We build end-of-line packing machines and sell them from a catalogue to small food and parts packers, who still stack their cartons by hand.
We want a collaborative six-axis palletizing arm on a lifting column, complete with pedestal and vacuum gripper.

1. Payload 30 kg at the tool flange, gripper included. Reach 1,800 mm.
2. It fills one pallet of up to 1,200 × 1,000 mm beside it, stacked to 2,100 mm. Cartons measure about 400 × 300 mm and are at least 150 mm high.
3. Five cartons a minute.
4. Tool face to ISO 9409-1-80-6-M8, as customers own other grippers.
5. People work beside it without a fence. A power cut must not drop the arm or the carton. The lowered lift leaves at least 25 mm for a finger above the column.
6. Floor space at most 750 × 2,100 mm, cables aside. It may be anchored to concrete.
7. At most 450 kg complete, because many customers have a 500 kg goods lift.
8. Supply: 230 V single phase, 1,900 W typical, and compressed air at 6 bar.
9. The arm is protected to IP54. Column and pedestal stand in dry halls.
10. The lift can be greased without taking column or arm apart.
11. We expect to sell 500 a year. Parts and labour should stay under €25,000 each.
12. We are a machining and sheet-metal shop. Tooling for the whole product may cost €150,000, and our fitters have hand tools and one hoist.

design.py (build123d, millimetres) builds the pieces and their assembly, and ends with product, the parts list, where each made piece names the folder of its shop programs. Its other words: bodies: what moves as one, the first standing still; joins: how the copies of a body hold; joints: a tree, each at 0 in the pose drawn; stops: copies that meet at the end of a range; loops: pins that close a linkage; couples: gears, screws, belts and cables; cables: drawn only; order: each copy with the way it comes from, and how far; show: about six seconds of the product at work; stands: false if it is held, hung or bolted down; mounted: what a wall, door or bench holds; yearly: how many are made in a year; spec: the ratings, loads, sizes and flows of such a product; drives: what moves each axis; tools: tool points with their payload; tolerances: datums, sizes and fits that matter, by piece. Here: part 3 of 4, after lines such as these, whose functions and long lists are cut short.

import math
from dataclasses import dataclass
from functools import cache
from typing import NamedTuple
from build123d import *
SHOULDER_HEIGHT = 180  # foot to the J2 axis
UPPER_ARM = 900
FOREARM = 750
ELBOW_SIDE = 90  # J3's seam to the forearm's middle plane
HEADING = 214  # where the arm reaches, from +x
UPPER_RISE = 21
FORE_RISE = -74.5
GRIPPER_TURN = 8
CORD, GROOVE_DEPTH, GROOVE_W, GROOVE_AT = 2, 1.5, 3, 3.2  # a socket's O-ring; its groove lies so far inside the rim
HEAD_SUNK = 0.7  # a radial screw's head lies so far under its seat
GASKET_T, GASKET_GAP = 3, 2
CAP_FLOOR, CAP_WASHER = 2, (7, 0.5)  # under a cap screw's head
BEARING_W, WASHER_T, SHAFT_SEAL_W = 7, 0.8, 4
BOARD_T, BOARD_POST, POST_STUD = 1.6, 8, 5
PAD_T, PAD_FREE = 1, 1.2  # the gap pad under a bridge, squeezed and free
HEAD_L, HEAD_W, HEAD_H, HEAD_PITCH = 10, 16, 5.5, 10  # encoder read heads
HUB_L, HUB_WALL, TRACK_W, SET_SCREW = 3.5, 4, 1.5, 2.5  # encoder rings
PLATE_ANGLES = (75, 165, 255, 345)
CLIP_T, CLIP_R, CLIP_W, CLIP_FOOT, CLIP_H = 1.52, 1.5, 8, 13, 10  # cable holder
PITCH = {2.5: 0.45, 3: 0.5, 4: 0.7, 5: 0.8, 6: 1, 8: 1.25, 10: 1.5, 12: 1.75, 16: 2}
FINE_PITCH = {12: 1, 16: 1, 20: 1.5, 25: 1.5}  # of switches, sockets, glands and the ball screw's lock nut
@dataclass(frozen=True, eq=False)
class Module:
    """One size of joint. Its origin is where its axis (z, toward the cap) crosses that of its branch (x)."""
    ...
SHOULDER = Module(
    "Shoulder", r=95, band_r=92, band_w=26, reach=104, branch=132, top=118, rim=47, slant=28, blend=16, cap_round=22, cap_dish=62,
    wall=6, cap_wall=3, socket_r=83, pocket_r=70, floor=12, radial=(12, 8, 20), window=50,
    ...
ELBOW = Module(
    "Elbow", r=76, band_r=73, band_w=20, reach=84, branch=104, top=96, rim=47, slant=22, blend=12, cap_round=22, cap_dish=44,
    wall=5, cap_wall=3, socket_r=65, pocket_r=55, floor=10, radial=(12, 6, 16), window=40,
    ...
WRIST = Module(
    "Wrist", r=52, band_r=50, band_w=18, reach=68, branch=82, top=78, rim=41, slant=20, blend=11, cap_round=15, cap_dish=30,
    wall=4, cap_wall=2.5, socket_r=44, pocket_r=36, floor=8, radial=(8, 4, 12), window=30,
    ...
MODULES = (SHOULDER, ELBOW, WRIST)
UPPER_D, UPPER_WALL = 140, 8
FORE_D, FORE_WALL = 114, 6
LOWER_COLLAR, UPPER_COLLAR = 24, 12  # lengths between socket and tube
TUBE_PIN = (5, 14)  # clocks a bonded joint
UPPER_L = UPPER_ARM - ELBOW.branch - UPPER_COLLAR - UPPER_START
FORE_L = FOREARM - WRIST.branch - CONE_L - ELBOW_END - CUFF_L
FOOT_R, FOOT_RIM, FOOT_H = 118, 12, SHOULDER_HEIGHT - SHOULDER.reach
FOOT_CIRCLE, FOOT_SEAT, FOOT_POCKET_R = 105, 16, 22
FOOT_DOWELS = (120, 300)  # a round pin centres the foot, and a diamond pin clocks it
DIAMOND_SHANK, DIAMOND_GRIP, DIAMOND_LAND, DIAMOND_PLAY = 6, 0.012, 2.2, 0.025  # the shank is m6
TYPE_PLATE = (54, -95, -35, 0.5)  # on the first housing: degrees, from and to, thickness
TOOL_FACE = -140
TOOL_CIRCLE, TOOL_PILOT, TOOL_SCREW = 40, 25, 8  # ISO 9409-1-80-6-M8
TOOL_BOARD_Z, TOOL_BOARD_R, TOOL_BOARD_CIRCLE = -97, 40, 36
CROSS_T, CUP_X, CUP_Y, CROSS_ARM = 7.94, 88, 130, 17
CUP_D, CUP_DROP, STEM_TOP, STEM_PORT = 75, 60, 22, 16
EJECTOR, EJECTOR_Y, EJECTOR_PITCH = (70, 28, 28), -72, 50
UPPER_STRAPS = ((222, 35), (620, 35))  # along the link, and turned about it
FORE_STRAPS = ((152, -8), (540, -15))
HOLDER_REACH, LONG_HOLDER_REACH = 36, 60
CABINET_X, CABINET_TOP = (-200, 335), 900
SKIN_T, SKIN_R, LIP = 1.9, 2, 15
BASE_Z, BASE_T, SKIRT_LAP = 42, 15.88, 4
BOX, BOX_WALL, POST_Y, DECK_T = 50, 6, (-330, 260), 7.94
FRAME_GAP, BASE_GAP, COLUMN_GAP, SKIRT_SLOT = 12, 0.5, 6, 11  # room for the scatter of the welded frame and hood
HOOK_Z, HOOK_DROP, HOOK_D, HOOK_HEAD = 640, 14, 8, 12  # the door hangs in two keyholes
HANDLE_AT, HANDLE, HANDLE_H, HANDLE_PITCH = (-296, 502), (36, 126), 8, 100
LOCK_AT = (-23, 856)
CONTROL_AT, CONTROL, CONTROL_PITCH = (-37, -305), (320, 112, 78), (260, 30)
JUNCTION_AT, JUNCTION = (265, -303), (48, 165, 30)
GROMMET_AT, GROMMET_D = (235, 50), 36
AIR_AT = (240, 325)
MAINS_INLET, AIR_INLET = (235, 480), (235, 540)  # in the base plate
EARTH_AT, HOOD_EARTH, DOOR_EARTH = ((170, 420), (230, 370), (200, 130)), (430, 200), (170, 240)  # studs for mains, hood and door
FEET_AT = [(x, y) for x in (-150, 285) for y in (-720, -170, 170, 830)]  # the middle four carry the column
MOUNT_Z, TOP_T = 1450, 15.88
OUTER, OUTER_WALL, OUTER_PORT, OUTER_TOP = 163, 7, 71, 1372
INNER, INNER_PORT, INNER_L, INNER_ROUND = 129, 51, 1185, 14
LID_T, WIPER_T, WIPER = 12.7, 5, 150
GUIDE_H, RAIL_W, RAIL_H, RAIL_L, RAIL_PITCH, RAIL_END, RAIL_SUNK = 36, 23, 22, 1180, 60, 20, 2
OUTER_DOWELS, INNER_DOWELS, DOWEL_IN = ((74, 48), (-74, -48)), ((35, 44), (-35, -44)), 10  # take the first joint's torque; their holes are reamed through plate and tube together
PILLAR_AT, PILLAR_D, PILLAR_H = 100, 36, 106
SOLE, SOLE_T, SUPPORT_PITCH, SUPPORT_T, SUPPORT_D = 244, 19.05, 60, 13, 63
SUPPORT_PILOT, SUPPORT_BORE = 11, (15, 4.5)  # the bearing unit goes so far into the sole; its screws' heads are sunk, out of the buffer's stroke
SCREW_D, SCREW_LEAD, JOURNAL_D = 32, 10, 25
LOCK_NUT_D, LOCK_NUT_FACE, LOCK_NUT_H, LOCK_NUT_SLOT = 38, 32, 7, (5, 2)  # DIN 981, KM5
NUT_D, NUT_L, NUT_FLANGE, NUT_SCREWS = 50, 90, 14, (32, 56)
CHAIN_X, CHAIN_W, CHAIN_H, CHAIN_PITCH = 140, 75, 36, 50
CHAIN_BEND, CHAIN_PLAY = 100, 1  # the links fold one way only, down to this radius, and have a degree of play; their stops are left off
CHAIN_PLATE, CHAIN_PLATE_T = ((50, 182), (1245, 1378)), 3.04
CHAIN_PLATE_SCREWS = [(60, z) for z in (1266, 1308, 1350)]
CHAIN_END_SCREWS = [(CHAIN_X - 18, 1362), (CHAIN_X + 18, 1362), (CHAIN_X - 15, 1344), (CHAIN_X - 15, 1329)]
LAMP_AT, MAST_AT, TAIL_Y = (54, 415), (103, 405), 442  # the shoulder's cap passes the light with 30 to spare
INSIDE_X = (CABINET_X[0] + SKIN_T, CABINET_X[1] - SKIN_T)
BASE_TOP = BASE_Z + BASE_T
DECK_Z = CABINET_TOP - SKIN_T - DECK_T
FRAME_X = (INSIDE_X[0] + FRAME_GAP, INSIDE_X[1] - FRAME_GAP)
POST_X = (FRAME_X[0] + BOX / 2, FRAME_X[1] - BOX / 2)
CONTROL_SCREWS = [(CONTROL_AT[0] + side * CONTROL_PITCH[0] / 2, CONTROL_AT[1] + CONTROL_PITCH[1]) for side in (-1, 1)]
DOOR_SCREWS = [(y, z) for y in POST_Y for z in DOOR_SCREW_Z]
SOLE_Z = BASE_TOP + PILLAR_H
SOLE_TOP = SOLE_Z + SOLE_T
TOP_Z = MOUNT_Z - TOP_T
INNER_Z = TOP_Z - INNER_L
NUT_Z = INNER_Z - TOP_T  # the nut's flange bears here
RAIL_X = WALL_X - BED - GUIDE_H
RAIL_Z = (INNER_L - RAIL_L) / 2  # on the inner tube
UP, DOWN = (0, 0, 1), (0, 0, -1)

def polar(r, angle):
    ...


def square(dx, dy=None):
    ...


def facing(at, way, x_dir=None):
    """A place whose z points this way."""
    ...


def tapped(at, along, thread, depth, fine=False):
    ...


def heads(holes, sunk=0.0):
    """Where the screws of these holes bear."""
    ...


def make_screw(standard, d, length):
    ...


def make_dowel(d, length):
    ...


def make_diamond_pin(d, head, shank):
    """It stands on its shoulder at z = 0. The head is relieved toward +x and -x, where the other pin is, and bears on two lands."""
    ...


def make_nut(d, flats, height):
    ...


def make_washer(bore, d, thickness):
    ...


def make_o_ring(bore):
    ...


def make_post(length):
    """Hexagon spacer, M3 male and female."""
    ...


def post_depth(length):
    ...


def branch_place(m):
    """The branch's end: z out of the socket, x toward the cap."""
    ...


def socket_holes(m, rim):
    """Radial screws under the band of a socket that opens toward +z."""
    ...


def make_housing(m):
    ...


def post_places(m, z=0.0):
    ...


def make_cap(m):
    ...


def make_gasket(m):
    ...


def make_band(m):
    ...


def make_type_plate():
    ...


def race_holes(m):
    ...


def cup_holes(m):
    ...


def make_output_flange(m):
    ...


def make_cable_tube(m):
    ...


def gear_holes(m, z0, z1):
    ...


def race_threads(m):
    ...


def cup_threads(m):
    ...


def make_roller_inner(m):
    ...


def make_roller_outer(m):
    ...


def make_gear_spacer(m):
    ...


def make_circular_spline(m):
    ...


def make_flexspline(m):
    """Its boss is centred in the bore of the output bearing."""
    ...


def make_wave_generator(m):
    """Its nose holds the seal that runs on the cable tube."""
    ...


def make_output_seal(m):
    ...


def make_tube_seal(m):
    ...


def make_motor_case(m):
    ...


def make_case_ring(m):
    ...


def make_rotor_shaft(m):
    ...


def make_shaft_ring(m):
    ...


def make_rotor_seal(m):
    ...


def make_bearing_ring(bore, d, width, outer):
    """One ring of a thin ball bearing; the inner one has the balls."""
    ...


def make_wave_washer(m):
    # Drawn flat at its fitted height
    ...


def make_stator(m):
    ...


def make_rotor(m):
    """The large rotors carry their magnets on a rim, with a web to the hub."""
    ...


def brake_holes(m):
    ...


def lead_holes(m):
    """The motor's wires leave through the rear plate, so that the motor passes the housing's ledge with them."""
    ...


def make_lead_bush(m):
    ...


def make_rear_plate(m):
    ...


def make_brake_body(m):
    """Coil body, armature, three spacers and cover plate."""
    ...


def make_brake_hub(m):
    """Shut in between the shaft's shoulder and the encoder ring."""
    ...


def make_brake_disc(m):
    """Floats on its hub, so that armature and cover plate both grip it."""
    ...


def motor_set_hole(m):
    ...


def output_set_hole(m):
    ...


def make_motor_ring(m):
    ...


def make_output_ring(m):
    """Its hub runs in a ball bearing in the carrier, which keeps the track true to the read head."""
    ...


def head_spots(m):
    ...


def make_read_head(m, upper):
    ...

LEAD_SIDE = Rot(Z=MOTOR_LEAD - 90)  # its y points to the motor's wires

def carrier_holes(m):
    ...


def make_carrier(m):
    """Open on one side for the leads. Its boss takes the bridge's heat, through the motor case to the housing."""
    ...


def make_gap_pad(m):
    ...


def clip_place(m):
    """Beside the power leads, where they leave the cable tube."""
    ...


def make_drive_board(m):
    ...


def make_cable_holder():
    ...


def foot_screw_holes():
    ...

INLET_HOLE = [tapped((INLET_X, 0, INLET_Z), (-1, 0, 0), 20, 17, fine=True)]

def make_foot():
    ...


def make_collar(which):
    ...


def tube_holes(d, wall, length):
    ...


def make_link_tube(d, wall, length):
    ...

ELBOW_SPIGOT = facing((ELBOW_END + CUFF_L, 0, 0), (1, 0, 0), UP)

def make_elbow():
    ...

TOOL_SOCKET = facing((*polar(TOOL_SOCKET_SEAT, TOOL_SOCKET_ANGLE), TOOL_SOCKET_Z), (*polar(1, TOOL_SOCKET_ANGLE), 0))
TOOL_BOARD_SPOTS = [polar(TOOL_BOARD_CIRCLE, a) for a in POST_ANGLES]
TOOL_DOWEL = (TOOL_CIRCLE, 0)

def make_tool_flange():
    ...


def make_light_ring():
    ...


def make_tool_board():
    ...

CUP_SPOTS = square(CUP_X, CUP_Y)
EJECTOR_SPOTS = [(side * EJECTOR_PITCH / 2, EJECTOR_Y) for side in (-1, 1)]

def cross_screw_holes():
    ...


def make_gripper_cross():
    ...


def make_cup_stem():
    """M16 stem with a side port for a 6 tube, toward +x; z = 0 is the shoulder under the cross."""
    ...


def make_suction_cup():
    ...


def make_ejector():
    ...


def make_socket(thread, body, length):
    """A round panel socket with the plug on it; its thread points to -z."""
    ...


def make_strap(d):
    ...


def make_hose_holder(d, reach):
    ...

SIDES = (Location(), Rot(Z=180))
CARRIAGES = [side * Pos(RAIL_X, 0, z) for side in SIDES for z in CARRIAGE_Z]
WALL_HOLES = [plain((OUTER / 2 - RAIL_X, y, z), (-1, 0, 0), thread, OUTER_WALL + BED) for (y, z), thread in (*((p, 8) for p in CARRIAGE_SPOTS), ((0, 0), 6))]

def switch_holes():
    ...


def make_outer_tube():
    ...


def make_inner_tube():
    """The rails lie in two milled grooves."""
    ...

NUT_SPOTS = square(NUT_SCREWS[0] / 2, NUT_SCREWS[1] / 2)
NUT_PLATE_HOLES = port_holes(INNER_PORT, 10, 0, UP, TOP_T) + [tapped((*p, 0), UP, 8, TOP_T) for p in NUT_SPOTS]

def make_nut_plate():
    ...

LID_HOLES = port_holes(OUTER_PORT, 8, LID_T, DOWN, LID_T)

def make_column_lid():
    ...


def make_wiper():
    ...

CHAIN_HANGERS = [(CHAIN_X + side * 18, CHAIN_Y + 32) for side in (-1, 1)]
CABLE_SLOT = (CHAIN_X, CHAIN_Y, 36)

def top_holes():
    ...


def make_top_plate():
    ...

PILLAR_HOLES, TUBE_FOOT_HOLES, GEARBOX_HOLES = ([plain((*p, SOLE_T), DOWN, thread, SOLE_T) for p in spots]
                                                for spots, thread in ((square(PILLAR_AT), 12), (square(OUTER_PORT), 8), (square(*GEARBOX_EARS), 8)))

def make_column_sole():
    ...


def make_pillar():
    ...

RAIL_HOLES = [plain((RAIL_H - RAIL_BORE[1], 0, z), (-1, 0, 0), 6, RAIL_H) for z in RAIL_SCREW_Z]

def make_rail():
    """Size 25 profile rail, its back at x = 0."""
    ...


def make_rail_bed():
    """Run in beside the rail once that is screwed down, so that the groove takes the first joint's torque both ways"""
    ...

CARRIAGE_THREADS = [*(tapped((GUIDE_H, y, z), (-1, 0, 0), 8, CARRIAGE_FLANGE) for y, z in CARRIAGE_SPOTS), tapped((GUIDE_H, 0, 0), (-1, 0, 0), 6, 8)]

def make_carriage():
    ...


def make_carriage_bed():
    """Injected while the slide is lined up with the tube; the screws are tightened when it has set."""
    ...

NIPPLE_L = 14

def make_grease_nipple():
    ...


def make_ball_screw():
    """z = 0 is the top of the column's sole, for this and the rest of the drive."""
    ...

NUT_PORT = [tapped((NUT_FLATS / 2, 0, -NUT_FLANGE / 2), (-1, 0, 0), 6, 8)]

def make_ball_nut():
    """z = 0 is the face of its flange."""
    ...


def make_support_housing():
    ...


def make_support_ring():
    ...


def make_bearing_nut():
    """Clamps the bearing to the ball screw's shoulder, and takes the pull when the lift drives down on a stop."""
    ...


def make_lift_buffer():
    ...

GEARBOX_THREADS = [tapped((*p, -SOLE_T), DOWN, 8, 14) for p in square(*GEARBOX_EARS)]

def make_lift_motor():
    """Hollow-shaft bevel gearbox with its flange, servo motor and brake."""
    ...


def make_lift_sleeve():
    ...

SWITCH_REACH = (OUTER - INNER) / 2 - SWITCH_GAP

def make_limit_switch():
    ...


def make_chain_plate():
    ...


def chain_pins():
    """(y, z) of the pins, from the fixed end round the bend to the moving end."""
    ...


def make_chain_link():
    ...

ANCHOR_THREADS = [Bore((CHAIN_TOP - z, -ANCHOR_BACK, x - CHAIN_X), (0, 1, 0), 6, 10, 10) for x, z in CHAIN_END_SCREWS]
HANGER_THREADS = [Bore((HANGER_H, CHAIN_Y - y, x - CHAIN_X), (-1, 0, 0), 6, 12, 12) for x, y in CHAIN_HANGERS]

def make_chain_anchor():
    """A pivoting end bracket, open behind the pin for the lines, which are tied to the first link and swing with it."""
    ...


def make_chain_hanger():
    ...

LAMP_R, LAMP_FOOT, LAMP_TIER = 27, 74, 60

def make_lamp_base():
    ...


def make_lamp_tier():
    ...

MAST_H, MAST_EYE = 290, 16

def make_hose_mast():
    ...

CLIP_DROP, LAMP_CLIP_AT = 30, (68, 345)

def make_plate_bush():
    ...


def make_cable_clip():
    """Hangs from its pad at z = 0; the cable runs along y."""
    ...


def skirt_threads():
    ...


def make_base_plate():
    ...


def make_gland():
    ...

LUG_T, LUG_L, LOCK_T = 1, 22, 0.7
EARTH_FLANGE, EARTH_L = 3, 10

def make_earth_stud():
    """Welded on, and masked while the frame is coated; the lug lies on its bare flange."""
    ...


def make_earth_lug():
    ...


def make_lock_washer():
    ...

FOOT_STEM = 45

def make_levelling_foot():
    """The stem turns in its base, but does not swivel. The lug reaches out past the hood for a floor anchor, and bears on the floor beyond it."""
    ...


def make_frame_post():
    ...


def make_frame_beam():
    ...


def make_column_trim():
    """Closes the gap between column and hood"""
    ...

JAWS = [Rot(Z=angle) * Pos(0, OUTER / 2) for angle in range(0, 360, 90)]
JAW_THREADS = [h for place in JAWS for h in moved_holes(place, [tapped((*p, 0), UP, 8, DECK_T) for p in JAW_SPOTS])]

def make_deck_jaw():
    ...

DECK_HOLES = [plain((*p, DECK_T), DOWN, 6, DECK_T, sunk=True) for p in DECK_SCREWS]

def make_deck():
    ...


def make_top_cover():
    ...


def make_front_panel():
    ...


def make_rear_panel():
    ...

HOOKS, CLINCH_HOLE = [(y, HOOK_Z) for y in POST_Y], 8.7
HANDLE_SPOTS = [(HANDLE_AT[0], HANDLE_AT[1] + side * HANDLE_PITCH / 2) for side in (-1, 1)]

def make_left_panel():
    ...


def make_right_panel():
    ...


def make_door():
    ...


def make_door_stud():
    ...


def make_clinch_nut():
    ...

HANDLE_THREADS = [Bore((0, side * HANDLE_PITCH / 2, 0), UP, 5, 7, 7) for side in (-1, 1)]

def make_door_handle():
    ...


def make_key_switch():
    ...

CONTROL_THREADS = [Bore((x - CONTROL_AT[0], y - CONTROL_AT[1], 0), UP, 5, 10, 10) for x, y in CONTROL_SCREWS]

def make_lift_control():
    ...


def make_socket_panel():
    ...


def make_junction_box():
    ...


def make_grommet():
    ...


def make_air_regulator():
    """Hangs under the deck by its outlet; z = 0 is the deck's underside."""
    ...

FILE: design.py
# ---- Where the joints stand
class Joint(NamedTuple):
    name: str
    module: Module
    frame: Location  # of its housing
    output: Location  # of its output flange
    case_body: str
    output_body: str
    speed: float


def joints():
    z = Vector(UP)
    out = Vector(*polar(1, HEADING))
    side = out.cross(z)
    upper, fore = (out * polar(1, a)[0] + z * polar(1, a)[1] for a in (UPPER_RISE, FORE_RISE))
    wrist_step = WRIST.reach + WRIST.branch
    j1 = z * (MOUNT_Z + SHOULDER_HEIGHT)
    j2 = j1 + side * (SHOULDER.branch + SHOULDER.reach)
    j3 = j2 + upper * UPPER_ARM
    j4 = j3 - side * (ELBOW.reach + ELBOW_SIDE) + fore * FOREARM
    j5 = j4 + side * wrist_step
    j6 = j5 + out * wrist_step
    rows = [("base", SHOULDER, j1, z, side, Vector(1, 0, 0), "shoulder link", "lift", 120),
            ("shoulder", SHOULDER, j2, side, upper, z, "upper arm", "shoulder link", 120),
            ("elbow", ELBOW, j3, side, -upper, fore, "upper arm", "forearm", 150),
            ("wrist 1", WRIST, j4, -side, -fore, -out, "forearm", "wrist link 1", 180),
            ("wrist 2", WRIST, j5, -out, -side, z, "wrist link 1", "wrist link 2", 180),
            ("wrist 3", WRIST, j6, z, -out, Vector(*polar(1, GRIPPER_TURN)), "wrist link 2", "tool", 180)]
    return [Joint(name, m, facing(at, axis, branch), facing(at, axis, mark), *rest) for name, m, at, axis, branch, mark, *rest in rows]


JOINTS = J1, J2, J3, J4, J5, J6 = joints()
FOOT_AT = Pos(Z=MOUNT_Z)
ELBOW_AT = J3.output * Pos(Z=-ELBOW.reach - ELBOW_SIDE)
GRIPPER_AT = J6.output * Pos(Z=TOOL_FACE)
CROSS_AT = GRIPPER_AT * Pos(Z=-CROSS_T)
UPPER_AT = J2.frame * branch_place(SHOULDER) * Pos(Z=LOWER_COLLAR)
FORE_AT = ELBOW_AT * ELBOW_SPIGOT
DRIVE_AT = Pos(Z=SOLE_TOP)

# Each socket: its size, the place of its rim, and the body that it is on
SOCKETS = {"foot": (SHOULDER, FOOT_AT * Pos(Z=FOOT_H), "lift"), "elbow piece": (ELBOW, ELBOW_AT * Pos(Z=ELBOW_SIDE), "forearm"),
           "tool": (WRIST, J6.output * Pos(Z=-WRIST.reach), "tool")}
SOCKETS |= {j.name: (j.module, j.frame * branch_place(j.module), j.case_body) for j in JOINTS}


def band_name(key):
    """The bands at the long links' ends are painted."""
    return SOCKETS[key][0].name + (" white band" if key in ("shoulder", "elbow", "wrist 1") else " band")


# ---- The pieces: shape, places, and what the shop is told of each
class Piece(NamedTuple):
    make: object
    places: list  # (place, body)
    facts: dict


PIECES = {}


def piece(name, make, places, facts):
    PIECES[name] = Piece(make, places, {"folder": name.lower().replace(" ", "_"), **facts} if "bought" not in facts else facts)


def on(body, places, base=Location()):
    return [(base * p, body) for p in (places if isinstance(places, list) else [places])]


def made(material, finish, **more):
    return {"material": material, "finish": finish, **more}


def bought(name, material, finish, grams=None, **more):
    return {"bought": name, "material": material, "finish": finish, **({"grams": grams} if grams else {}), **more}


def inner_threads(holes):
    return [{"male": False, "d": h.d, "pitch": h.pitch, "from": h.at, "to": Vector(h.at) + Vector(h.along) * h.thread} for h in holes if h.thread]


def outer_thread(d, z0, z1, pitches=PITCH):
    return [{"male": True, "d": d, "pitch": pitches[d], "from": (0, 0, z0), "to": (0, 0, z1)}]


def screws(name, standard, d, length, places, **more):
    """Cap screws are of class 12.9, the others 10.9; all go in with a medium threadlocker, which also seals the through holes."""
    piece(name, lambda: make_screw(standard, d, length), places, {"bought": f"{standard} M{d:g}x{length}", **more})


ALLOY, CASTING, STEEL, STAINLESS = "aluminium 6061-T6", "aluminium A356", "steel C45", "stainless steel 304"
MILD, BEARING_STEEL = "mild steel S235", "bearing steel 100Cr6"
WHITE, BLACK, GREY = "white paint", "#1c1c1f plastic", "#8d9094 plastic"

def module_pieces(m):
    mine, here = [j for j in JOINTS if j.module is m], [Location()]
    case = lambda places=here: [(j.frame * p, j.case_body) for j in mine for p in places]
    output = lambda places=here: [(j.output * p, j.output_body) for j in mine for p in places]
    rotor = lambda places=here: [(j.frame * p, f"{j.name} rotor") for j in mine for p in places]
    part = lambda name, make, places, facts: piece(f"{m.name} {name}", lambda: make(m), places, facts)
    bolts = lambda name, *rest: screws(f"{m.name} {name}", *rest)
    gear_g, roller_g, (stator_g, rotor_g), brake_g = m.grams
    sockets = [(place, body) for size, place, body in SOCKETS.values() if size is m]
    steadied = lambda places=here: [(j.frame * p, j.output_body) for j in mine for p in places]
    rotor_bearings, tube_bearing = [Pos(Z=m.bearing0), Pos(Z=m.rear0)], [Pos(Z=m.carrier1 - m.tube_bearing[2])]

    part("housing", make_housing, case(), made(CASTING, WHITE))
    part("cap", make_cap, case(), made("PC-ABS V0", BLACK))
    part("cap gasket", make_gasket, case([m.rim_plane(GASKET_GAP - GASKET_T).location]), made("foam", "black rubber"))
    for name, finish in (("band", "stainless steel"), ("white band", WHITE)):
        places = [(p * Pos(Z=-m.band_w), body) for key, (_, p, body) in SOCKETS.items() if band_name(key) == f"{m.name} {name}"]
        part(name, make_band, places, made(STAINLESS, finish, flexible=True))
    part("output flange", make_output_flange, output(), made(STEEL, "blackened steel"))
    part("cable tube", make_cable_tube, output(), made(STAINLESS, "stainless steel"))
    part("gear spacer", make_gear_spacer, case(), made(STEEL, "steel"))
    part("motor case", make_motor_case, case(), made(ALLOY, "aluminium"))
    part("rotor shaft", make_rotor_shaft, rotor(), made(STEEL, "steel"))
    part("rear plate", make_rear_plate, case(), made(STEEL, "blackened steel"))
    part("encoder carrier", make_carrier, case(), made(ALLOY, "aluminium"))
    part("drive board", make_drive_board, case([Pos(Z=m.board0)]), made("FR4", "green plastic"))

    # The gear set has a catalogue's size and ratio; its flanges, the output bearing and the output seal are supplied to this joint's drawing. Teeth and rollers are left out
    gear = f"strain wave gear set, high-torque cup type, size {m.gear_size}, {m.ratio}:1"
    part("circular spline", make_circular_spline, case(), bought(gear, "ductile iron", "cast iron", round(0.55 * gear_g)))
    part("flexspline", make_flexspline, output(), bought(gear, "alloy steel 42CrMo4", "steel", round(0.17 * gear_g), threads=inner_threads(cup_threads(m))))
    part("wave generator", make_wave_generator, rotor(), bought(gear, BEARING_STEEL, "steel", round(0.28 * gear_g)))
    roller = f"crossed roller bearing with mounting holes {2 * m.hub_r} x {2 * m.gear_r} x {m.roller_w}"
    part("roller outer ring", make_roller_outer, case(), bought(roller, BEARING_STEEL, "steel", round(0.5 * roller_g)))
    part("roller inner ring", make_roller_inner, output(), bought(roller, BEARING_STEEL, "steel", round(0.5 * roller_g), threads=inner_threads(race_threads(m))))
    motor = f"frameless servo motor {2 * m.stator_r:g} x {m.stack}, 48 V, {m.motor[0]} N m, peak {m.motor[1]} N m, {m.motor[2]} N m/A"
    part("stator", make_stator, case(), bought(motor, "electrical steel M270-35A", "copper", stator_g))
    part("rotor", make_rotor, rotor(), bought(motor, "steel C45", "blackened steel", rotor_g))
    for name, sizes, places, inner in (("bearing", (m.shaft_d, m.bearing_d, BEARING_W), rotor_bearings, rotor), ("tube bearing", m.tube_bearing, tube_bearing, steadied)):
        facts = bought("sealed ball bearing {} x {} x {}".format(*sizes), BEARING_STEEL, "steel")
        part(f"{name} outer ring", lambda m, sizes=sizes: make_bearing_ring(*sizes, True), case(places), facts)
        part(f"{name} inner ring", lambda m, sizes=sizes: make_bearing_ring(*sizes, False), inner(places), facts)
    part("case ring", make_case_ring, case(), bought(f"spiral retaining ring for a {m.bearing_d} bore", "spring steel", "blackened steel", flexible=True))
    part("shaft ring", make_shaft_ring, rotor(), bought(f"spiral retaining ring for a {m.shaft_d} shaft", "spring steel", "blackened steel", flexible=True))
    part("wave washer", make_wave_washer, case([Pos(Z=m.rear0 + BEARING_W)]), bought(f"wave washer for a {m.bearing_d} bearing, 0.4 thick, 3 high when free", "spring steel", "blackened steel"))
    brake = f"spring-applied brake {2 * m.brake_r} x {m.brake_h}, 24 V 10 W, {m.brake} N m"
    part("brake body", make_brake_body, case(), bought(brake, MILD, "zinc steel", round(0.85 * brake_g)))
    part("brake hub", make_brake_hub, rotor(), bought(brake, STEEL, "steel", round(0.1 * brake_g)))
    part("brake disc", make_brake_disc, rotor(), bought(brake, STEEL, "#4a3228 plastic", round(0.05 * brake_g)))
    encoder = f"absolute magnetic ring encoder {2 * m.ring_r:g}, single-turn, 17 bit, RS-485, 5 V"
    part("motor encoder ring", make_motor_ring, rotor(), bought(encoder, STAINLESS, "blackened steel", threads=inner_threads(motor_set_hole(m))))
    lower = [tapped((*p, m.carrier0), DOWN, 2.5, HEAD_H) for p in head_spots(m)]
    part("motor encoder head", lambda m: make_read_head(m, False), case(), bought(encoder, "PBT-GF30", BLACK, 3, threads=inner_threads(lower)))
    encoder = f"absolute magnetic ring encoder {2 * m.ring_r:g}, multi-turn without battery, 20 bit, RS-485, 5 V"
    part("output encoder ring", make_output_ring, steadied(), bought(encoder, STAINLESS, "blackened steel", threads=inner_threads(output_set_hole(m))))
    part("output encoder head", lambda m: make_read_head(m, True), case(), bought(encoder, "PBT-GF30", BLACK, 3))
    part("gap pad", make_gap_pad, case([LEAD_SIDE * Pos(Z=m.board0 - PAD_T)]), bought(f"insulating thermal gap pad {PAD_FREE} thick, 3 W/m K", "silicone", "#7fa3c9 plastic"))
    part("output seal", make_output_seal, case(), bought(f"shaft seal {2 * m.socket_r} x {2 * m.gear_r} x {m.seal_w - 1}", "rubber NBR", "black rubber"))
    part("rotor seal", make_rotor_seal, case(), bought(f"shaft seal {m.shaft_d} x {m.shaft_d + 10} x {SHAFT_SEAL_W}", "rubber FKM", "black rubber"))
    part("tube seal", make_tube_seal, rotor(), bought(f"shaft seal {m.tube_d} x {2 * m.end_r:g} x {SHAFT_SEAL_W}", "rubber FKM", "black rubber"))
    part("lead bush", make_lead_bush, case(heads(lead_holes(m))), bought(f"sleeve grommet {m.leads[1]}", "silicone", "black rubber"))
    for name, length, z in (("board post", BOARD_POST, m.carrier1), ("cap post", m.cap_post, m.board1)):
        threads = outer_thread(3, 0, -POST_STUD) + inner_threads([tapped((0, 0, length), DOWN, 3, post_depth(length))])
        part(name, lambda m, length=length: make_post(length), case(post_places(m, z)), bought(f"hexagon spacer M3 x {length}, stud {POST_STUD}", "brass C360", "brass", threads=threads))
    bore = round(2 * (m.socket_r - GROOVE_DEPTH))
    part("socket ring", lambda m: make_o_ring(bore), [(p * Pos(Z=-GROOVE_AT), body) for p, body in sockets], {"bought": f"ORING {bore}x{CORD}"})
    part("cap washer", lambda m: make_washer(3.2, *CAP_WASHER), case(post_places(m, m.post_top + CAP_FLOOR)), {"bought": "NYLON M3", "finish": BLACK})

    bolts("socket screw", "ISO10642", *m.radial[1:], [(p * h, body) for p, body in sockets for h in heads(socket_holes(m, 0), HEAD_SUNK)])
    bolts("gear screw", "ISO4762", *m.gear_screws[1:], case(heads(gear_holes(m, m.roller0 + m.gear_screws[1], m.ledge0))))
    bolts("race screw", "ISO4762", *m.race_screws[1:], output(heads(race_holes(m))))
    bolts("cup screw", "ISO4762", *m.cup_screws[1:], output(heads(cup_holes(m))))
    bolts("plate screw", "ISO4762", *m.plate_screws, case(heads(carrier_holes(m)[:len(PLATE_ANGLES)])))
    bolts("brake screw", "ISO4762", *m.brake_screws, case(heads(brake_holes(m))))
    bolts("encoder screw", "ISO4762", 2.5, 12, case([Pos(*p, m.carrier1 + HEAD_H - 2.5) for p in head_spots(m)]))
    bolts("motor ring screw", "ISO4026", SET_SCREW, HUB_WALL, rotor(heads(motor_set_hole(m))))
    bolts("output ring screw", "ISO4026", SET_SCREW, HUB_WALL, steadied(heads(output_set_hole(m))))
    bolts("cap screw", "ISO7380", 3, 6, case(post_places(m, m.post_top + CAP_FLOOR + CAP_WASHER[1])))


def link_pieces():
    holders = [(j.frame * clip_place(j.module), j.case_body) for j in JOINTS]
    piece("Cable holder", make_cable_holder, holders, made("galvanised steel DX51D", "zinc steel"))
    screws("Holder screw", "ISO7380", 3, 8, [(p * facing((0, 0, -BOARD_T), DOWN), body) for p, body in holders])
    piece("Holder nut", lambda: make_nut(3, 5.5, 4), [(p * Pos(Z=CLIP_T), body) for p, body in holders], {"bought": "ISO10511 M3"})
    piece("Type plate", make_type_plate, on(J1.case_body, J1.frame * Rot(Z=180 - TYPE_PLATE[0] / 2)), bought("self-adhesive type plate 90 x 60", "aluminium 1050-H14", "#2b2d31 paint", flexible=True))
    piece("Foot", make_foot, on("lift", FOOT_AT), made(CASTING, WHITE))
    screws("Foot screw", "ISO4762", 12, 30, on("lift", heads(foot_screw_holes()), FOOT_AT))
    centring, clocking = (Rot(Z=a) * Pos(FOOT_CIRCLE, 0) for a in FOOT_DOWELS)
    piece("Foot dowel", lambda: make_dowel(8, 20), on("lift", centring * Pos(Z=-12), FOOT_AT), {"bought": "ISO2338 8x20"})
    piece("Foot diamond pin", lambda: make_diamond_pin(8, 8, 10), on("lift", clocking, FOOT_AT), bought(f"hardened diamond locating pin, head 8 f6 x 8, shank {DIAMOND_SHANK} m6 x 10", "tool steel O1", "steel"))
    piece("Base socket", lambda: make_socket(20, 28, 110), on("lift", heads(INLET_HOLE), FOOT_AT),
          bought("M23 hybrid socket with plug, 48 V 60 A on two pairs of contacts, and EtherCAT", "zinc", "#4b4e52 paint", 160, threads=outer_thread(20, 0, -12, FINE_PITCH)))
    piece("Shoulder collar", lambda: make_collar("shoulder"), on("upper arm", SOCKETS["shoulder"][1]), made(ALLOY, WHITE))
    piece("Upper arm tube", lambda: make_link_tube(UPPER_D, UPPER_WALL, UPPER_L), on("upper arm", UPPER_AT), made(ALLOY, WHITE))
    piece("Elbow collar", lambda: make_collar("elbow"), on("upper arm", SOCKETS["elbow"][1]), made(ALLOY, WHITE))
    piece("Elbow piece", make_elbow, on("forearm", ELBOW_AT), made(CASTING, WHITE))
    piece("Forearm tube", lambda: make_link_tube(FORE_D, FORE_WALL, FORE_L), on("forearm", FORE_AT), made(ALLOY, WHITE))
    piece("Wrist cone", lambda: make_collar("wrist"), on("forearm", SOCKETS["wrist 1"][1]), made(ALLOY, WHITE))
    pins = lambda *tube: heads(tube_holes(*tube), TUBE_PIN[1] + 0.1)
    places = on("upper arm", pins(UPPER_D, UPPER_WALL, UPPER_L), UPPER_AT) + on("forearm", pins(FORE_D, FORE_WALL, FORE_L), FORE_AT)
    piece("Tube pin", lambda: make_dowel(*TUBE_PIN), places, {"bought": "ISO2338 {}x{}".format(*TUBE_PIN), "finish": WHITE})
    piece("Tool flange", make_tool_flange, on("tool", J6.output), made(ALLOY, "aluminium"))
    piece("Light ring", make_light_ring, on("tool", J6.output), made("silicone", "#f6e9ff plastic"))
    piece("Tool board", make_tool_board, on("tool", J6.output * Pos(Z=TOOL_BOARD_Z)), made("FR4", "green plastic"))
    screws("Tool board screw", "ISO7380", 3, 6, on("tool", [Pos(*p, TOOL_BOARD_Z + BOARD_T) for p in TOOL_BOARD_SPOTS], J6.output))
    piece("Tool socket", lambda: make_socket(12, 17, 26), on("tool", J6.output * TOOL_SOCKET), bought("M12 socket with plug, 12 poles, 24 V 2 A", "brass C360", "#3a3c40 paint", 25, threads=outer_thread(12, 0, -12, FINE_PITCH)))


def strap_places(base, straps):
    """z along the link, x toward the hose."""
    return [base * facing((along, 0, 0), (1, 0, 0), (0, *polar(1, turn))) for along, turn in straps]


UPPER_HOLDERS, FORE_HOLDERS = strap_places(J2.frame, UPPER_STRAPS), strap_places(ELBOW_AT, FORE_STRAPS)


def gripper_pieces():
    cups = [Pos(x, y) * Rot(Z=math.degrees(math.atan2(-y, -x))) for x, y in CUP_SPOTS]
    piece("Gripper cross", make_gripper_cross, on("tool", CROSS_AT), made(ALLOY, "aluminium"))
    screws("Gripper screw", "ISO4762", TOOL_SCREW, 20, on("tool", heads(cross_screw_holes()), CROSS_AT))
    piece("Gripper dowel", lambda: make_dowel(8, 12), on("tool", Pos(*TOOL_DOWEL, -4), GRIPPER_AT), {"bought": "ISO2338 8x12"})
    cup = f"flat suction cup {CUP_D} on an M16 stem"
    piece("Cup stem", make_cup_stem, on("tool", cups, CROSS_AT), bought(cup, ALLOY, "nickel", 110, threads=outer_thread(16, 0, CROSS_T + 11)))
    piece("Suction cup", make_suction_cup, on("tool", cups, CROSS_AT), bought(cup, "rubber NBR", "black rubber", 30))
    piece("Cup nut", lambda: make_nut(16, 24, 8), on("tool", cups, GRIPPER_AT), {"bought": "ISO4035 M16"})
    piece("Ejector", make_ejector, on("tool", Pos(0, EJECTOR_Y), GRIPPER_AT), bought("vacuum ejector with normally open valve, silencer and vacuum switch, four ports, 24 V 2 W", ALLOY, "#a9adb2 paint", 180))
    screws("Ejector screw", "ISO4762", 4, 35, on("tool", [Pos(*p, EJECTOR[2]) for p in EJECTOR_SPOTS], GRIPPER_AT))
    for name, d, body, places in (("Upper", UPPER_D, "upper arm", UPPER_HOLDERS), ("Forearm", FORE_D, "forearm", FORE_HOLDERS)):
        unit = f"hose clamp with strap for a {d} tube"
        piece(f"{name} strap", lambda d=d: make_strap(d), on(body, places), bought(unit, "fabric", "black fabric", 35))
        piece(f"{name} hose holder", lambda d=d: make_hose_holder(d, HOLDER_REACH), on(body, places[:2 if name == "Upper" else 1]), bought(unit, "PA6", GREY, 35))
    piece("Long hose holder", lambda: make_hose_holder(FORE_D, LONG_HOLDER_REACH), on("forearm", FORE_HOLDERS[1]), bought(unit, "PA6", "#55585c plastic", 45))


LEFT_AT, RIGHT_AT, DOOR_AT = (Plane.YZ.offset(x).location for x in (CABINET_X[0], INSIDE_X[1], CABINET_X[1]))
CHAIN_PLATE_AT = Plane.XZ.offset(OUTER / 2).location


def column_pieces():
    sole, inner, nut, lid, top = (Pos(Z=z) for z in (SOLE_Z, INNER_Z, NUT_Z, OUTER_TOP, TOP_Z))
    rails = [inner * side * Pos(RAIL_X, 0, RAIL_Z) for side in SIDES]
    piece("Pillar", make_pillar, on("frame", [Pos(*p, BASE_TOP) for p in square(PILLAR_AT)]), made("free-cutting steel 11SMnPb30", "zinc steel"))
    piece("Column sole", make_column_sole, on("frame", sole), made(MILD, "zinc steel"))
    screws("Pillar screw", "ISO4762", 12, 140, on("frame", heads(PILLAR_HOLES), sole))
    screws("Sole screw", "ISO4762", 8, 40, on("frame", [facing((*p, SOLE_Z), DOWN) for p in square(OUTER_PORT)]))
    piece("Outer tube", make_outer_tube, on("frame", DRIVE_AT), made("aluminium 6063-T6", "#c3c7cb paint"))
    piece("Inner tube", make_inner_tube, on("lift", inner), made("aluminium 6063-T6", "aluminium"))
    dowels = on("frame", [Pos(*p, SOLE_TOP - DOWEL_IN) for p in OUTER_DOWELS]) + on("lift", [Pos(*p, TOP_Z - DOWEL_IN) for p in INNER_DOWELS])
    piece("Column dowel", lambda: make_dowel(8 + DIAMOND_GRIP, 2 * DOWEL_IN), dowels, bought(f"hardened dowel pin 8 m6 x {2 * DOWEL_IN}", BEARING_STEEL, "steel"))
    piece("Rail", make_rail, on("lift", rails), bought(f"profile rail size 25, {RAIL_L} long", BEARING_STEEL, "steel", 3760))
    piece("Rail bed", make_rail_bed, on("lift", rails), bought("thin-flowing epoxy chocking resin", "epoxy", "grey plastic", 1))
    piece("Carriage", make_carriage, on("frame", CARRIAGES), bought("flange carriage for a size 25 profile rail, greased from the top", BEARING_STEEL, "steel", 590, threads=inner_threads(CARRIAGE_THREADS)))
    piece("Carriage bed", make_carriage_bed, on("frame", CARRIAGES), bought("filled epoxy chocking resin", "epoxy", "grey plastic", 18))
    screws("Rail screw", "ISO4762", 6, 22, on("lift", [rail * h for rail in rails for h in heads(RAIL_HOLES)]))
    screws("Carriage screw", "ISO7380", 8, 20, on("frame", [c * h for c in CARRIAGES for h in heads(WALL_HOLES[:4])]))
    nipples = on("frame", [c * h for c in CARRIAGES for h in heads(WALL_HOLES[4:])]) + on("lift", heads(NUT_PORT, 6 - NIPPLE_L), nut)
    piece("Grease nipple", make_grease_nipple, nipples, bought("long grease nipple M6", MILD, "zinc steel", 5, threads=outer_thread(6, 0, -NIPPLE_L)))
    piece("Nut plate", make_nut_plate, on("lift", nut), made(ALLOY, "aluminium"))
    screws("Port screw", "ISO10642", 10, 40, on("lift", heads(NUT_PLATE_HOLES[:4]), nut) + on("lift", heads(top_holes()[:4]), top))
    unit = f"ball screw {SCREW_D} x {SCREW_LEAD} with flange nut"
    piece("Ball screw", make_ball_screw, on("lift screw", DRIVE_AT), bought(unit, STEEL, "steel", 6200, threads=outer_thread(JOURNAL_D, 2 - SUPPORT_PILOT, -SOLE_T, FINE_PITCH)))
    piece("Ball nut", make_ball_nut, on("lift", nut), bought(unit, BEARING_STEEL, "steel", 950, threads=inner_threads(NUT_PORT)))
    screws("Nut screw", "ISO7380", 8, 25, on("lift", [facing((*p, -NUT_FLANGE), DOWN) for p in NUT_SPOTS], nut))
    unit = f"flanged thrust bearing unit {JOURNAL_D}"
    piece("Support housing", make_support_housing, on("frame", DRIVE_AT), bought(unit, STEEL, "blackened steel", 800))
    piece("Support ring", make_support_ring, on("lift screw", DRIVE_AT), bought(unit, BEARING_STEEL, "steel", 120))
    piece("Bearing nut", make_bearing_nut, on("lift screw", facing((0, 0, -SUPPORT_PILOT), DOWN), DRIVE_AT),
          bought(f"slotted lock nut KM5, M{JOURNAL_D}x{FINE_PITCH[JOURNAL_D]}, with thread lock", STEEL, "steel", threads=inner_threads([tapped((0, 0, 0), UP, JOURNAL_D, LOCK_NUT_H, fine=True)])))
    screws("Support screw", "ISO4762", 8, 25, on("frame", [Pos(*p, SUPPORT_T - SUPPORT_BORE[1]) for p in square(SUPPORT_PITCH / 2)], DRIVE_AT))
    piece("Lift buffer", make_lift_buffer, on("frame", DRIVE_AT), bought("polyurethane ring buffer 37 x 49, 90 Shore A", "TPU", "black rubber"))
    unit = "right-angle servo gear motor 5:1 with hollow shaft, brake and encoder, 230 V 750 W"
    piece("Lift motor", make_lift_motor, on("frame", DRIVE_AT), bought(unit, "aluminium A380", "dark grey paint", 7200, threads=inner_threads(GEARBOX_THREADS)))
    piece("Lift sleeve", make_lift_sleeve, on("lift screw", DRIVE_AT), bought(unit, STEEL, "steel", 450))
    screws("Gearbox screw", "ISO4762", 8, 30, on("frame", heads(GEARBOX_HOLES), sole))
    piece("Limit switch", make_limit_switch, on("frame", heads(switch_holes()), DRIVE_AT), bought("inductive switch M12x1 with lock nut, 3 mm on all metals, 24 V", "brass C360", "nickel", 30, threads=outer_thread(12, 0, -SWITCH_REACH, FINE_PITCH)))
    piece("Column lid", make_column_lid, on("frame", lid), made(ALLOY, "black paint"))
    screws("Lid screw", "ISO10642", 8, 30, on("frame", heads(LID_HOLES), lid))
    piece("Wiper", make_wiper, on("frame", lid * Pos(Z=LID_T)), made("felt", "black felt"))
    piece("Top plate", make_top_plate, on("lift", top), made(ALLOY, WHITE))
    piece("Chain plate", make_chain_plate, on("frame", CHAIN_PLATE_AT), made(STAINLESS, "stainless steel"))
    screws("Chain plate screw", "ISO7380", 5, 12, on("frame", [Pos(*p, CHAIN_PLATE_T) for p in CHAIN_PLATE_SCREWS], CHAIN_PLATE_AT))
    unit, pins = f"cable chain {CHAIN_W} x {CHAIN_H}, bend radius {CHAIN_BEND}, with pivoting end brackets, tie combs and brass inserts", [Vector(CHAIN_X, *p) for p in chain_pins()]
    links = [(facing(a, (1, 0, 0), b - a), f"chain link {k + 1}") for k, (a, b) in enumerate(zip(pins, pins[1:]))]
    piece("Chain anchor", make_chain_anchor, on("frame", facing(pins[0], (1, 0, 0), DOWN)), bought(unit, "PA6-GF30", BLACK, threads=inner_threads(ANCHOR_THREADS)))
    piece("Chain link", make_chain_link, links, bought(unit, "PA6-GF30", BLACK))
    piece("Chain hanger", make_chain_hanger, on("lift", facing(pins[-1], (1, 0, 0), UP)), bought(unit, "PA6-GF30", BLACK, threads=inner_threads(HANGER_THREADS)))
    screws("Chain screw", "ISO7380", 6, 12, on("frame", [Pos(*p, CHAIN_PLATE_T) for p in CHAIN_END_SCREWS], CHAIN_PLATE_AT))
    screws("Hanger screw", "ISO7380", 6, 25, on("lift", [Pos(*p, MOUNT_Z) for p in CHAIN_HANGERS]))
    unit, stud = "stack light, three tiers, 24 V 3 W", outer_thread(12, 0, -TOP_T - 12)
    piece("Lamp base", make_lamp_base, on("lift", Pos(*LAMP_AT, MOUNT_Z)), bought(unit, "PC", "white plastic", 120, threads=stud))
    for k, (name, colour) in enumerate((("Green", "#49e05a"), ("Amber", "#c79a1c"), ("Red", "#8c1f22"))):
        piece(f"{name} lamp", make_lamp_tier, on("lift", Pos(*LAMP_AT, MOUNT_Z + LAMP_FOOT + k * LAMP_TIER)), bought(unit, "PC", f"{colour} plastic", 50))
    piece("Hose mast", make_hose_mast, on("lift", Pos(*MAST_AT, MOUNT_Z)), bought(f"hose mast {MAST_H} with eye, M12", ALLOY, "aluminium", 300, threads=stud))
    piece("Stud nut", lambda: make_nut(12, 18, 10.8), on("lift", [Pos(*p, TOP_Z - 10.8) for p in (LAMP_AT, MAST_AT)]), {"bought": "ISO4032 M12"})
    piece("Plate bush", make_plate_bush, on("lift", Pos(*CABLE_SLOT[:2], MOUNT_Z)), bought(f"sleeve grommet {CABLE_SLOT[2]}", "rubber EPDM", "black rubber"))
    piece("Cable clip", make_cable_clip, on("lift", Pos(*LAMP_CLIP_AT, TOP_Z)), bought("adhesive stand-off cable clip 4", "PA6", BLACK))

def pedestal_pieces():
    base, deck, skin = Pos(Z=BASE_Z), Pos(Z=DECK_Z), made(STAINLESS, "stainless steel")
    piece("Base plate", make_base_plate, on("frame", base), made(MILD, "grey paint"))
    feet = [Pos(x, y) * Rot(Z=math.copysign(90, -x)) for x, y in FEET_AT]
    piece("Levelling foot", make_levelling_foot, on("frame", feet), bought("rigid levelling foot 80 with anchor lug 60 x 16, M16", MILD, "zinc steel", 1250, threads=outer_thread(16, 28, 28 + FOOT_STEM)))
    piece("Foot lock nut", lambda: make_nut(16, 24, 8), on("frame", [p * Pos(Z=BASE_Z - 8) for p in feet]), {"bought": "ISO4035 M16"})
    piece("Gland", make_gland, on("frame", [Pos(*p, BASE_TOP) for p in (MAINS_INLET, AIR_INLET)]), bought("cable gland M20", "PA6", GREY, threads=outer_thread(20, 0, -12, FINE_PITCH)))
    inward = lambda panel, spot, z=0.0: panel * facing((*spot, z), DOWN)
    studs = [*(Pos(*p, BASE_TOP + EARTH_FLANGE) for p in EARTH_AT), inward(RIGHT_AT, HOOD_EARTH, -EARTH_FLANGE), inward(DOOR_AT, DOOR_EARTH, -EARTH_FLANGE)]
    piece("Earth stud", make_earth_stud, on("frame", studs), bought("flanged earthing weld stud M6", STAINLESS, "stainless steel", threads=outer_thread(6, 0, EARTH_L)))
    piece("Earth lug", make_earth_lug, on("frame", studs), bought("ring terminal M6", "copper", "tin"))
    piece("Earth lock washer", make_lock_washer, on("frame", [p * Pos(Z=LUG_T) for p in studs]), bought("toothed lock washer M6, DIN 6797", "spring steel", "zinc steel"))
    piece("Earth nut", lambda: make_nut(6, 10, 5.2), on("frame", [p * Pos(Z=LUG_T + LOCK_T) for p in studs]), {"bought": "ISO4032 M6"})
    piece("Frame post", make_frame_post, on("frame", [Pos(x, y, BASE_TOP) for x in POST_X for y in POST_Y]), made(MILD, "grey paint"))
    piece("Frame beam", make_frame_beam, on("frame", [facing((FRAME_X[0], y, DECK_Z - BOX / 2), (1, 0, 0), UP) for y in POST_Y]), made(MILD, "grey paint"))
    piece("Deck", make_deck, on("frame", deck), made(MILD, "grey paint"))
    screws("Deck screw", "ISO10642", 6, 16, on("frame", heads(DECK_HOLES), deck))
    piece("Deck jaw", make_deck_jaw, on("frame", JAWS, Pos(Z=DECK_Z - DECK_T)), made(MILD, "zinc steel"))
    piece("Jaw washer", lambda: make_washer(8.4, 16, 1.6), on("frame", heads(JAW_THREADS, -DECK_T), deck), {"bought": "ISO7089 M8"})
    screws("Jaw screw", "ISO4762", 8, 16, on("frame", heads(JAW_THREADS, -DECK_T - 1.6), deck))
    piece("Column trim", make_column_trim, on("frame", Pos(Z=CABINET_TOP)), bought("self-adhesive edge trim", "rubber EPDM", "#8d9094 rubber"))
    for name, make, place in (("Top cover", make_top_cover, Location()), ("Front panel", make_front_panel, Location()), ("Rear panel", make_rear_panel, Location()),
                              ("Left panel", make_left_panel, LEFT_AT), ("Right panel", make_right_panel, RIGHT_AT), ("Door", make_door, DOOR_AT)):
        piece(name, make, on("frame", place), skin)
    screws("Skirt screw", "ISO7380", 6, 12, on("frame", heads(skirt_threads(), -SKIN_T - BASE_GAP), base))
    screws("Door screw", "ISO7380", 6, 12, on("frame", [Pos(*p, SKIN_T) for p in DOOR_SCREWS], DOOR_AT))
    # The clinch nuts are of the hardened kind, for stainless sheet.
    piece("Door nut", make_clinch_nut, on("frame", [inward(RIGHT_AT, p) for p in DOOR_SCREWS]), {"bought": "CLINCH M6", "material": "stainless steel 420", "finish": "stainless steel"})
    piece("Door stud", make_door_stud, on("frame", [inward(DOOR_AT, p) for p in HOOKS]), bought(f"keyhole weld stud {HOOK_D}", STAINLESS, "stainless steel"))
    piece("Door handle", make_door_handle, on("frame", Pos(*HANDLE_AT, SKIN_T), DOOR_AT), bought("tray handle 126 with brass inserts", "PA6", BLACK, 25, threads=inner_threads(HANDLE_THREADS)))
    screws("Handle screw", "ISO7380", 5, 8, on("frame", [facing((*p, 0), DOWN) for p in HANDLE_SPOTS], DOOR_AT))
    piece("Key switch", make_key_switch, on("frame", Pos(*LOCK_AT), DOOR_AT), bought("key switch M16x1, 24 V 1 A", "brass C360", "chrome", 40, threads=outer_thread(16, 0, -16, FINE_PITCH)))
    piece("Panel nut", lambda: make_nut(16, 24, 8), on("frame", [DOOR_AT * Pos(*LOCK_AT, -SKIN_T - 8), Pos(*AIR_AT, CABINET_TOP)]), {"bought": "ISO4035 M16x1"})
    unit = "servo drive unit 230 V 750 W with fuse, braking resistor, safe torque off, 24 V outputs and brass inserts"
    piece("Lift control", make_lift_control, on("frame", Pos(*CONTROL_AT, CABINET_TOP)), bought(unit, "PC-ABS V0", "#dfe3e4 plastic", 2600, threads=inner_threads(CONTROL_THREADS)))
    piece("Socket panel", make_socket_panel, on("frame", Pos(*CONTROL_AT, CABINET_TOP)), bought(unit, "PC-ABS V0", "#3a3c40 plastic"))
    piece("Junction box", make_junction_box, on("frame", Pos(*JUNCTION_AT, CABINET_TOP)), bought("junction box for the stop circuit, with adhesive pad", "ABS", "white plastic", 120))
    screws("Control screw", "ISO4762", 5, 16, on("frame", [facing((*p, DECK_Z), DOWN) for p in CONTROL_SCREWS]))
    piece("Grommet", make_grommet, on("frame", Pos(*GROMMET_AT, CABINET_TOP)), bought(f"open grommet {GROMMET_D}", "rubber EPDM", "black rubber"))
    piece("Air regulator", make_air_regulator, on("frame", Pos(*AIR_AT, DECK_Z)), bought("filter regulator with bulkhead outlet, 6 bar", ALLOY, "aluminium", 380, threads=outer_thread(16, 0, 22, FINE_PITCH)))


for size in MODULES:
    module_pieces(size)
link_pieces()
gripper_pieces()
column_pieces()
pedestal_pieces()


def copies(name):
    shape = PIECES[name].make()
    return [place * shape for place, _ in PIECES[name].places]


def names(name):
    return [f"{name}-{k + 1}" for k in range(len(PIECES[name].places))]


def share(j, name):
    """The copies of a piece that belong to one joint."""
    shared = name in PIECES
    mine = JOINTS if shared else [k for k in JOINTS if k.module is j.module]
    every = names(name if shared else f"{j.module.name} {name}")
    count, at = len(every) // len(mine), [k.name for k in mine].index(j.name)
    return every[at * count:(at + 1) * count]


def one(j, name):
    return share(j, name)[0]


def place_of(copy):
    name, _, number = copy.rpartition("-")
    return PIECES[name].places[int(number) - 1][0]


def direction(place, way=UP):
    return (place * Pos(way)).position - place.position


def bodies():
    found = {"frame": []}
    for name, p in PIECES.items():
        for copy, (_, body) in zip(names(name), p.places):
            found.setdefault(body, []).append(copy)
    return found


# ---- Joins
FOOT_PINS = ["Foot dowel-1", "Foot diamond pin-1"]


def socket_copies(key):
    """A socket's screws, its band and its O-ring."""
    m = SOCKETS[key][0]
    k, count = [name for name, s in SOCKETS.items() if s[0] is m].index(key), m.radial[0]
    alike = [name for name in SOCKETS if band_name(name) == band_name(key)]
    return names(f"{m.name} socket screw")[k * count:(k + 1) * count], names(band_name(key))[alike.index(key)], names(f"{m.name} socket ring")[k]


def joins():
    found = []
    for j in JOINTS:
        bonded = (("stator", "motor case"), ("rotor", "rotor shaft"), ("wave generator", "rotor shaft"), ("cable tube", "output flange"), ("cap gasket", "cap"), ("gap pad", "encoder carrier"))
        found += [[one(j, a), one(j, b), "glue"] for a, b in bonded]
        pressed = (("rotor seal", "motor case"), ("tube seal", "wave generator"), ("output seal", "housing"), ("bearing outer ring", "motor case"), ("tube bearing inner ring", "output encoder ring"))
        found += [[one(j, a), one(j, b), "press"] for a, b in pressed]
        found += [[copy, one(j, b), "press"] for a, b in (("bearing inner ring", "rotor shaft"), ("lead bush", "rear plate")) for copy in share(j, a)]
    owners = {"foot": "Foot-1", "elbow piece": "Elbow piece-1", "tool": "Tool flange-1", **{j.name: one(j, "housing") for j in JOINTS}}
    # The bands are self-adhesive, and peel off for the screws under them.
    found += [[socket_copies(key)[1], owner, "glue"] for key, owner in owners.items()]
    found += [[f"{a}-1", f"{b}-1", "glue"] for a, b in (("Shoulder collar", "Upper arm tube"), ("Elbow collar", "Upper arm tube"), ("Elbow piece", "Forearm tube"),
                                                      ("Wrist cone", "Forearm tube"), ("Wiper", "Column lid"), ("Cable clip", "Top plate"), ("Lift buffer", "Support housing"),
                                                      ("Type plate", "Shoulder housing"), ("Junction box", "Top cover"), ("Column trim", "Top cover"))]
    found += [[copy, "Outer tube-1", "glue"] for copy in names("Carriage bed")] + [[copy, "Right panel-1", "press"] for copy in names("Door nut")] + [["Plate bush-1", "Top plate-1", "press"]]
    found += [[copy, "Inner tube-1", "glue"] for copy in names("Rail bed")]
    # Pins are m6 in reamed holes: the foot's and the gripper's are shut in by blind holes, the column's are set with retaining compound, and the tubes' pins are set in the joint's adhesive.
    found += [[copy, "Top plate-1", "press"] for copy in FOOT_PINS] + [["Gripper dowel-1", "Gripper cross-1", "press"], ["Support ring-1", "Ball screw-1", "press"]]
    found += [[pin, owner, "press"] for k, pin in enumerate(names("Column dowel")) for owner in (("Column sole-1", "Outer tube-1"), ("Inner tube-1", "Top plate-1"))[k // 2]]
    found += [[pin, f"{tube} tube-1", "press"] for pin, tube in zip(names("Tube pin"), ("Upper arm", "Upper arm", "Forearm", "Forearm"))]
    clamps = {"Upper arm tube-1": ("Upper strap", "Upper hose holder"), "Forearm tube-1": ("Forearm strap", "Forearm hose holder", "Long hose holder")}
    found += [[copy, held, "clamp"] for held, parts in clamps.items() for part in parts for copy in names(part)]
    # MAG fillets on the frame, TIG seams on the hood
    found += [[post, other, "weld"] for k, post in enumerate(names("Frame post")) for other in ("Base plate-1", f"Frame beam-{k % 2 + 1}")]
    found += [[f"{a}-1", f"{b} panel-1", "weld"] for a in ("Top cover", "Front panel", "Rear panel") for b in ("Left", "Right")]
    owners = ["Base plate-1"] * len(EARTH_AT) + ["Right panel-1"] + ["Door-1"] * 3
    found += [[stud, owner, "weld"] for stud, owner in zip(names("Earth stud") + names("Door stud"), owners)]
    return found


# ---- Order of assembly
def put(copies, way=None, travel=60, **more):
    return {"put": copies if isinstance(copies, list) else [copies], **({"from": way, "travel": travel} if way else {}), **more}


def driven(copies, travel=None):
    """Screws and pins, each along its own axis; those that are parallel in one step."""
    steps = {}
    for copy in copies:
        way = direction(place_of(copy))
        length = PIECES[copy.rpartition("-")[0]].facts["bought"].partition("x")[2]
        steps.setdefault(tuple(round(v, 3) for v in way), put([], way, travel or int(length) + 4))["put"].append(copy)
    return list(steps.values())


TURNED = dict(zip((j.name for j in JOINTS), ("foot", "base", "elbow piece", "wrist 2", "wrist 3", "tool")))  # the socket on each joint's output


def o_ring(key):
    return put(socket_copies(key)[2], in_place="opened")


def module_steps(j):
    m, back = j.module, direction(j.frame)
    length = m.top - m.nose
    rear = lambda *parts, travel=length: put([c for p in parts for c in share(j, p)], back, travel)
    front = lambda *parts: put([c for p in parts for c in share(j, p)], -back, length)
    bolts = lambda name: driven(share(j, name))
    bearing = lambda k: put([share(j, "bearing outer ring")[k], share(j, "bearing inner ring")[k]], back, length)
    sprung = lambda name: put(one(j, name), in_place="opened")
    groups = {"board": [put(one(j, "drive board")), rear("Cable holder", travel=20), *bolts("Holder screw"), rear("Holder nut", travel=10)],
              "carrier": [put(one(j, "encoder carrier")), front("motor encoder head"), rear("output encoder head"), *bolts("encoder screw"), rear("board post"), rear("gap pad")],
              "output ring": [put(one(j, "output encoder ring")), front("tube bearing outer ring", "tube bearing inner ring")]}
    built = lambda name: put(f"@{j.name} {name}", back, 80)
    groups["module"] = [put(one(j, "motor case")), bearing(0), sprung("case ring"), rear("rotor shaft"), sprung("shaft ring"), front("rotor seal"), rear("stator", "rotor"),
                        bearing(1), rear("wave washer"), rear("rear plate"), rear("lead bush"), rear("brake body", "brake hub", "brake disc"), *bolts("brake screw"),
                        rear("motor encoder ring"), *bolts("motor ring screw"), built("carrier"), *bolts("plate screw"), front("wave generator"), front("tube seal"), rear("housing"),
                        front("circular spline", "flexspline"), front("gear spacer"), front("roller outer ring", "roller inner ring"), *bolts("gear screw"),
                        front("output seal"), front("output flange"), *bolts("race screw"), *bolts("cup screw"), o_ring(TURNED[j.name]), rear("cable tube"),
                        built("output ring"), *bolts("output ring screw"), built("board"), rear("cap post")]
    return [{"group": f"{j.name} {name}", "steps": steps} for name, steps in groups.items()]


def close_socket(key):
    bolts, band, _ = socket_copies(key)
    return [*driven(bolts), put(band, in_place="opened")]


def link_steps(name, first, tube, last, along, pins, *sockets):
    return {"group": name, "steps": [put(first), put(tube, along, 80), put(last, along, 80), *driven(pins), *map(o_ring, sockets)]}


def arm_steps():
    upper, fore = direction(UPPER_AT), direction(FORE_AT)
    branch, out = (lambda j: direction(j.frame, (1, 0, 0))), (lambda j: -direction(j.frame))
    tool = [put("Tool flange-1"), put("Light ring-1", in_place="opened"), put("Tool socket-1", direction(place_of("Tool socket-1")), 20), put("Tool board-1", UP), *driven(names("Tool board screw"))]
    steps = [put("@base module"), put("@shoulder module", branch(J1)), *close_socket("base"), put("@upper link", upper), *close_socket("shoulder"),
             put("@elbow module", upper), *close_socket("elbow"), put("@fore link", out(J3)), *close_socket("elbow piece"), put("@wrist 1 module", fore), *close_socket("wrist 1"),
             put("@wrist 2 module", out(J4)), *close_socket("wrist 2"), put("@wrist 3 module", out(J5)), *close_socket("wrist 3"), put("@tool head", out(J6)), *close_socket("tool")]
    return [*(step for j in JOINTS for step in module_steps(j)),
            link_steps("upper link", "Shoulder collar-1", "Upper arm tube-1", "Elbow collar-1", upper, names("Tube pin")[:2], "shoulder", "elbow"),
            link_steps("fore link", "Elbow piece-1", "Forearm tube-1", "Wrist cone-1", fore, names("Tube pin")[2:], "wrist 1"),
            {"group": "tool head", "steps": tool}, {"group": "arm", "steps": steps}]


def column_steps():
    carriages = names("Carriage")
    slide = [put("Inner tube-1"), put("Nut plate-1", DOWN), *driven(names("Port screw")[:4]), put("Rail-1", X), put("Rail-2", (-1, 0, 0)),
             *driven(names("Rail screw")), *(put(copy, in_place="poured") for copy in names("Rail bed")), put(carriages[::2], UP, 350), put(carriages[1::2], UP, 200),
             put(["Ball screw-1", "Ball nut-1"], DOWN, INNER_L), *driven(names("Nut screw")), put("Grease nipple-5", X, 20)]
    drive = [put("Column sole-1"), put(["Support housing-1", "Support ring-1"], UP), *driven(names("Support screw")), put("Lift buffer-1", UP)]
    column = [put("@slide"), put("Outer tube-1", UP, INNER_L + 150), put("@lift drive", DOWN, 150), *driven(names("Sole screw")), put("Bearing nut-1", DOWN, 45),
              put(names("Column dowel")[:2], DOWN, 35), *driven(names("Carriage screw")),
              *(put(copy, in_place="poured") for copy in names("Carriage bed")), put("Column lid-1", UP, 100), *driven(names("Lid screw")), put("Wiper-1", UP, 100)]
    return [{"group": "slide", "steps": slide}, {"group": "lift drive", "steps": drive}, {"group": "column", "steps": column}]


def earth_steps(*numbers):
    way = direction(place_of(f"Earth stud-{numbers[0]}"))
    return [put([f"Earth {part}-{k}" for k in numbers], way, 20) for part in ("stud", "lug", "lock washer", "nut")]
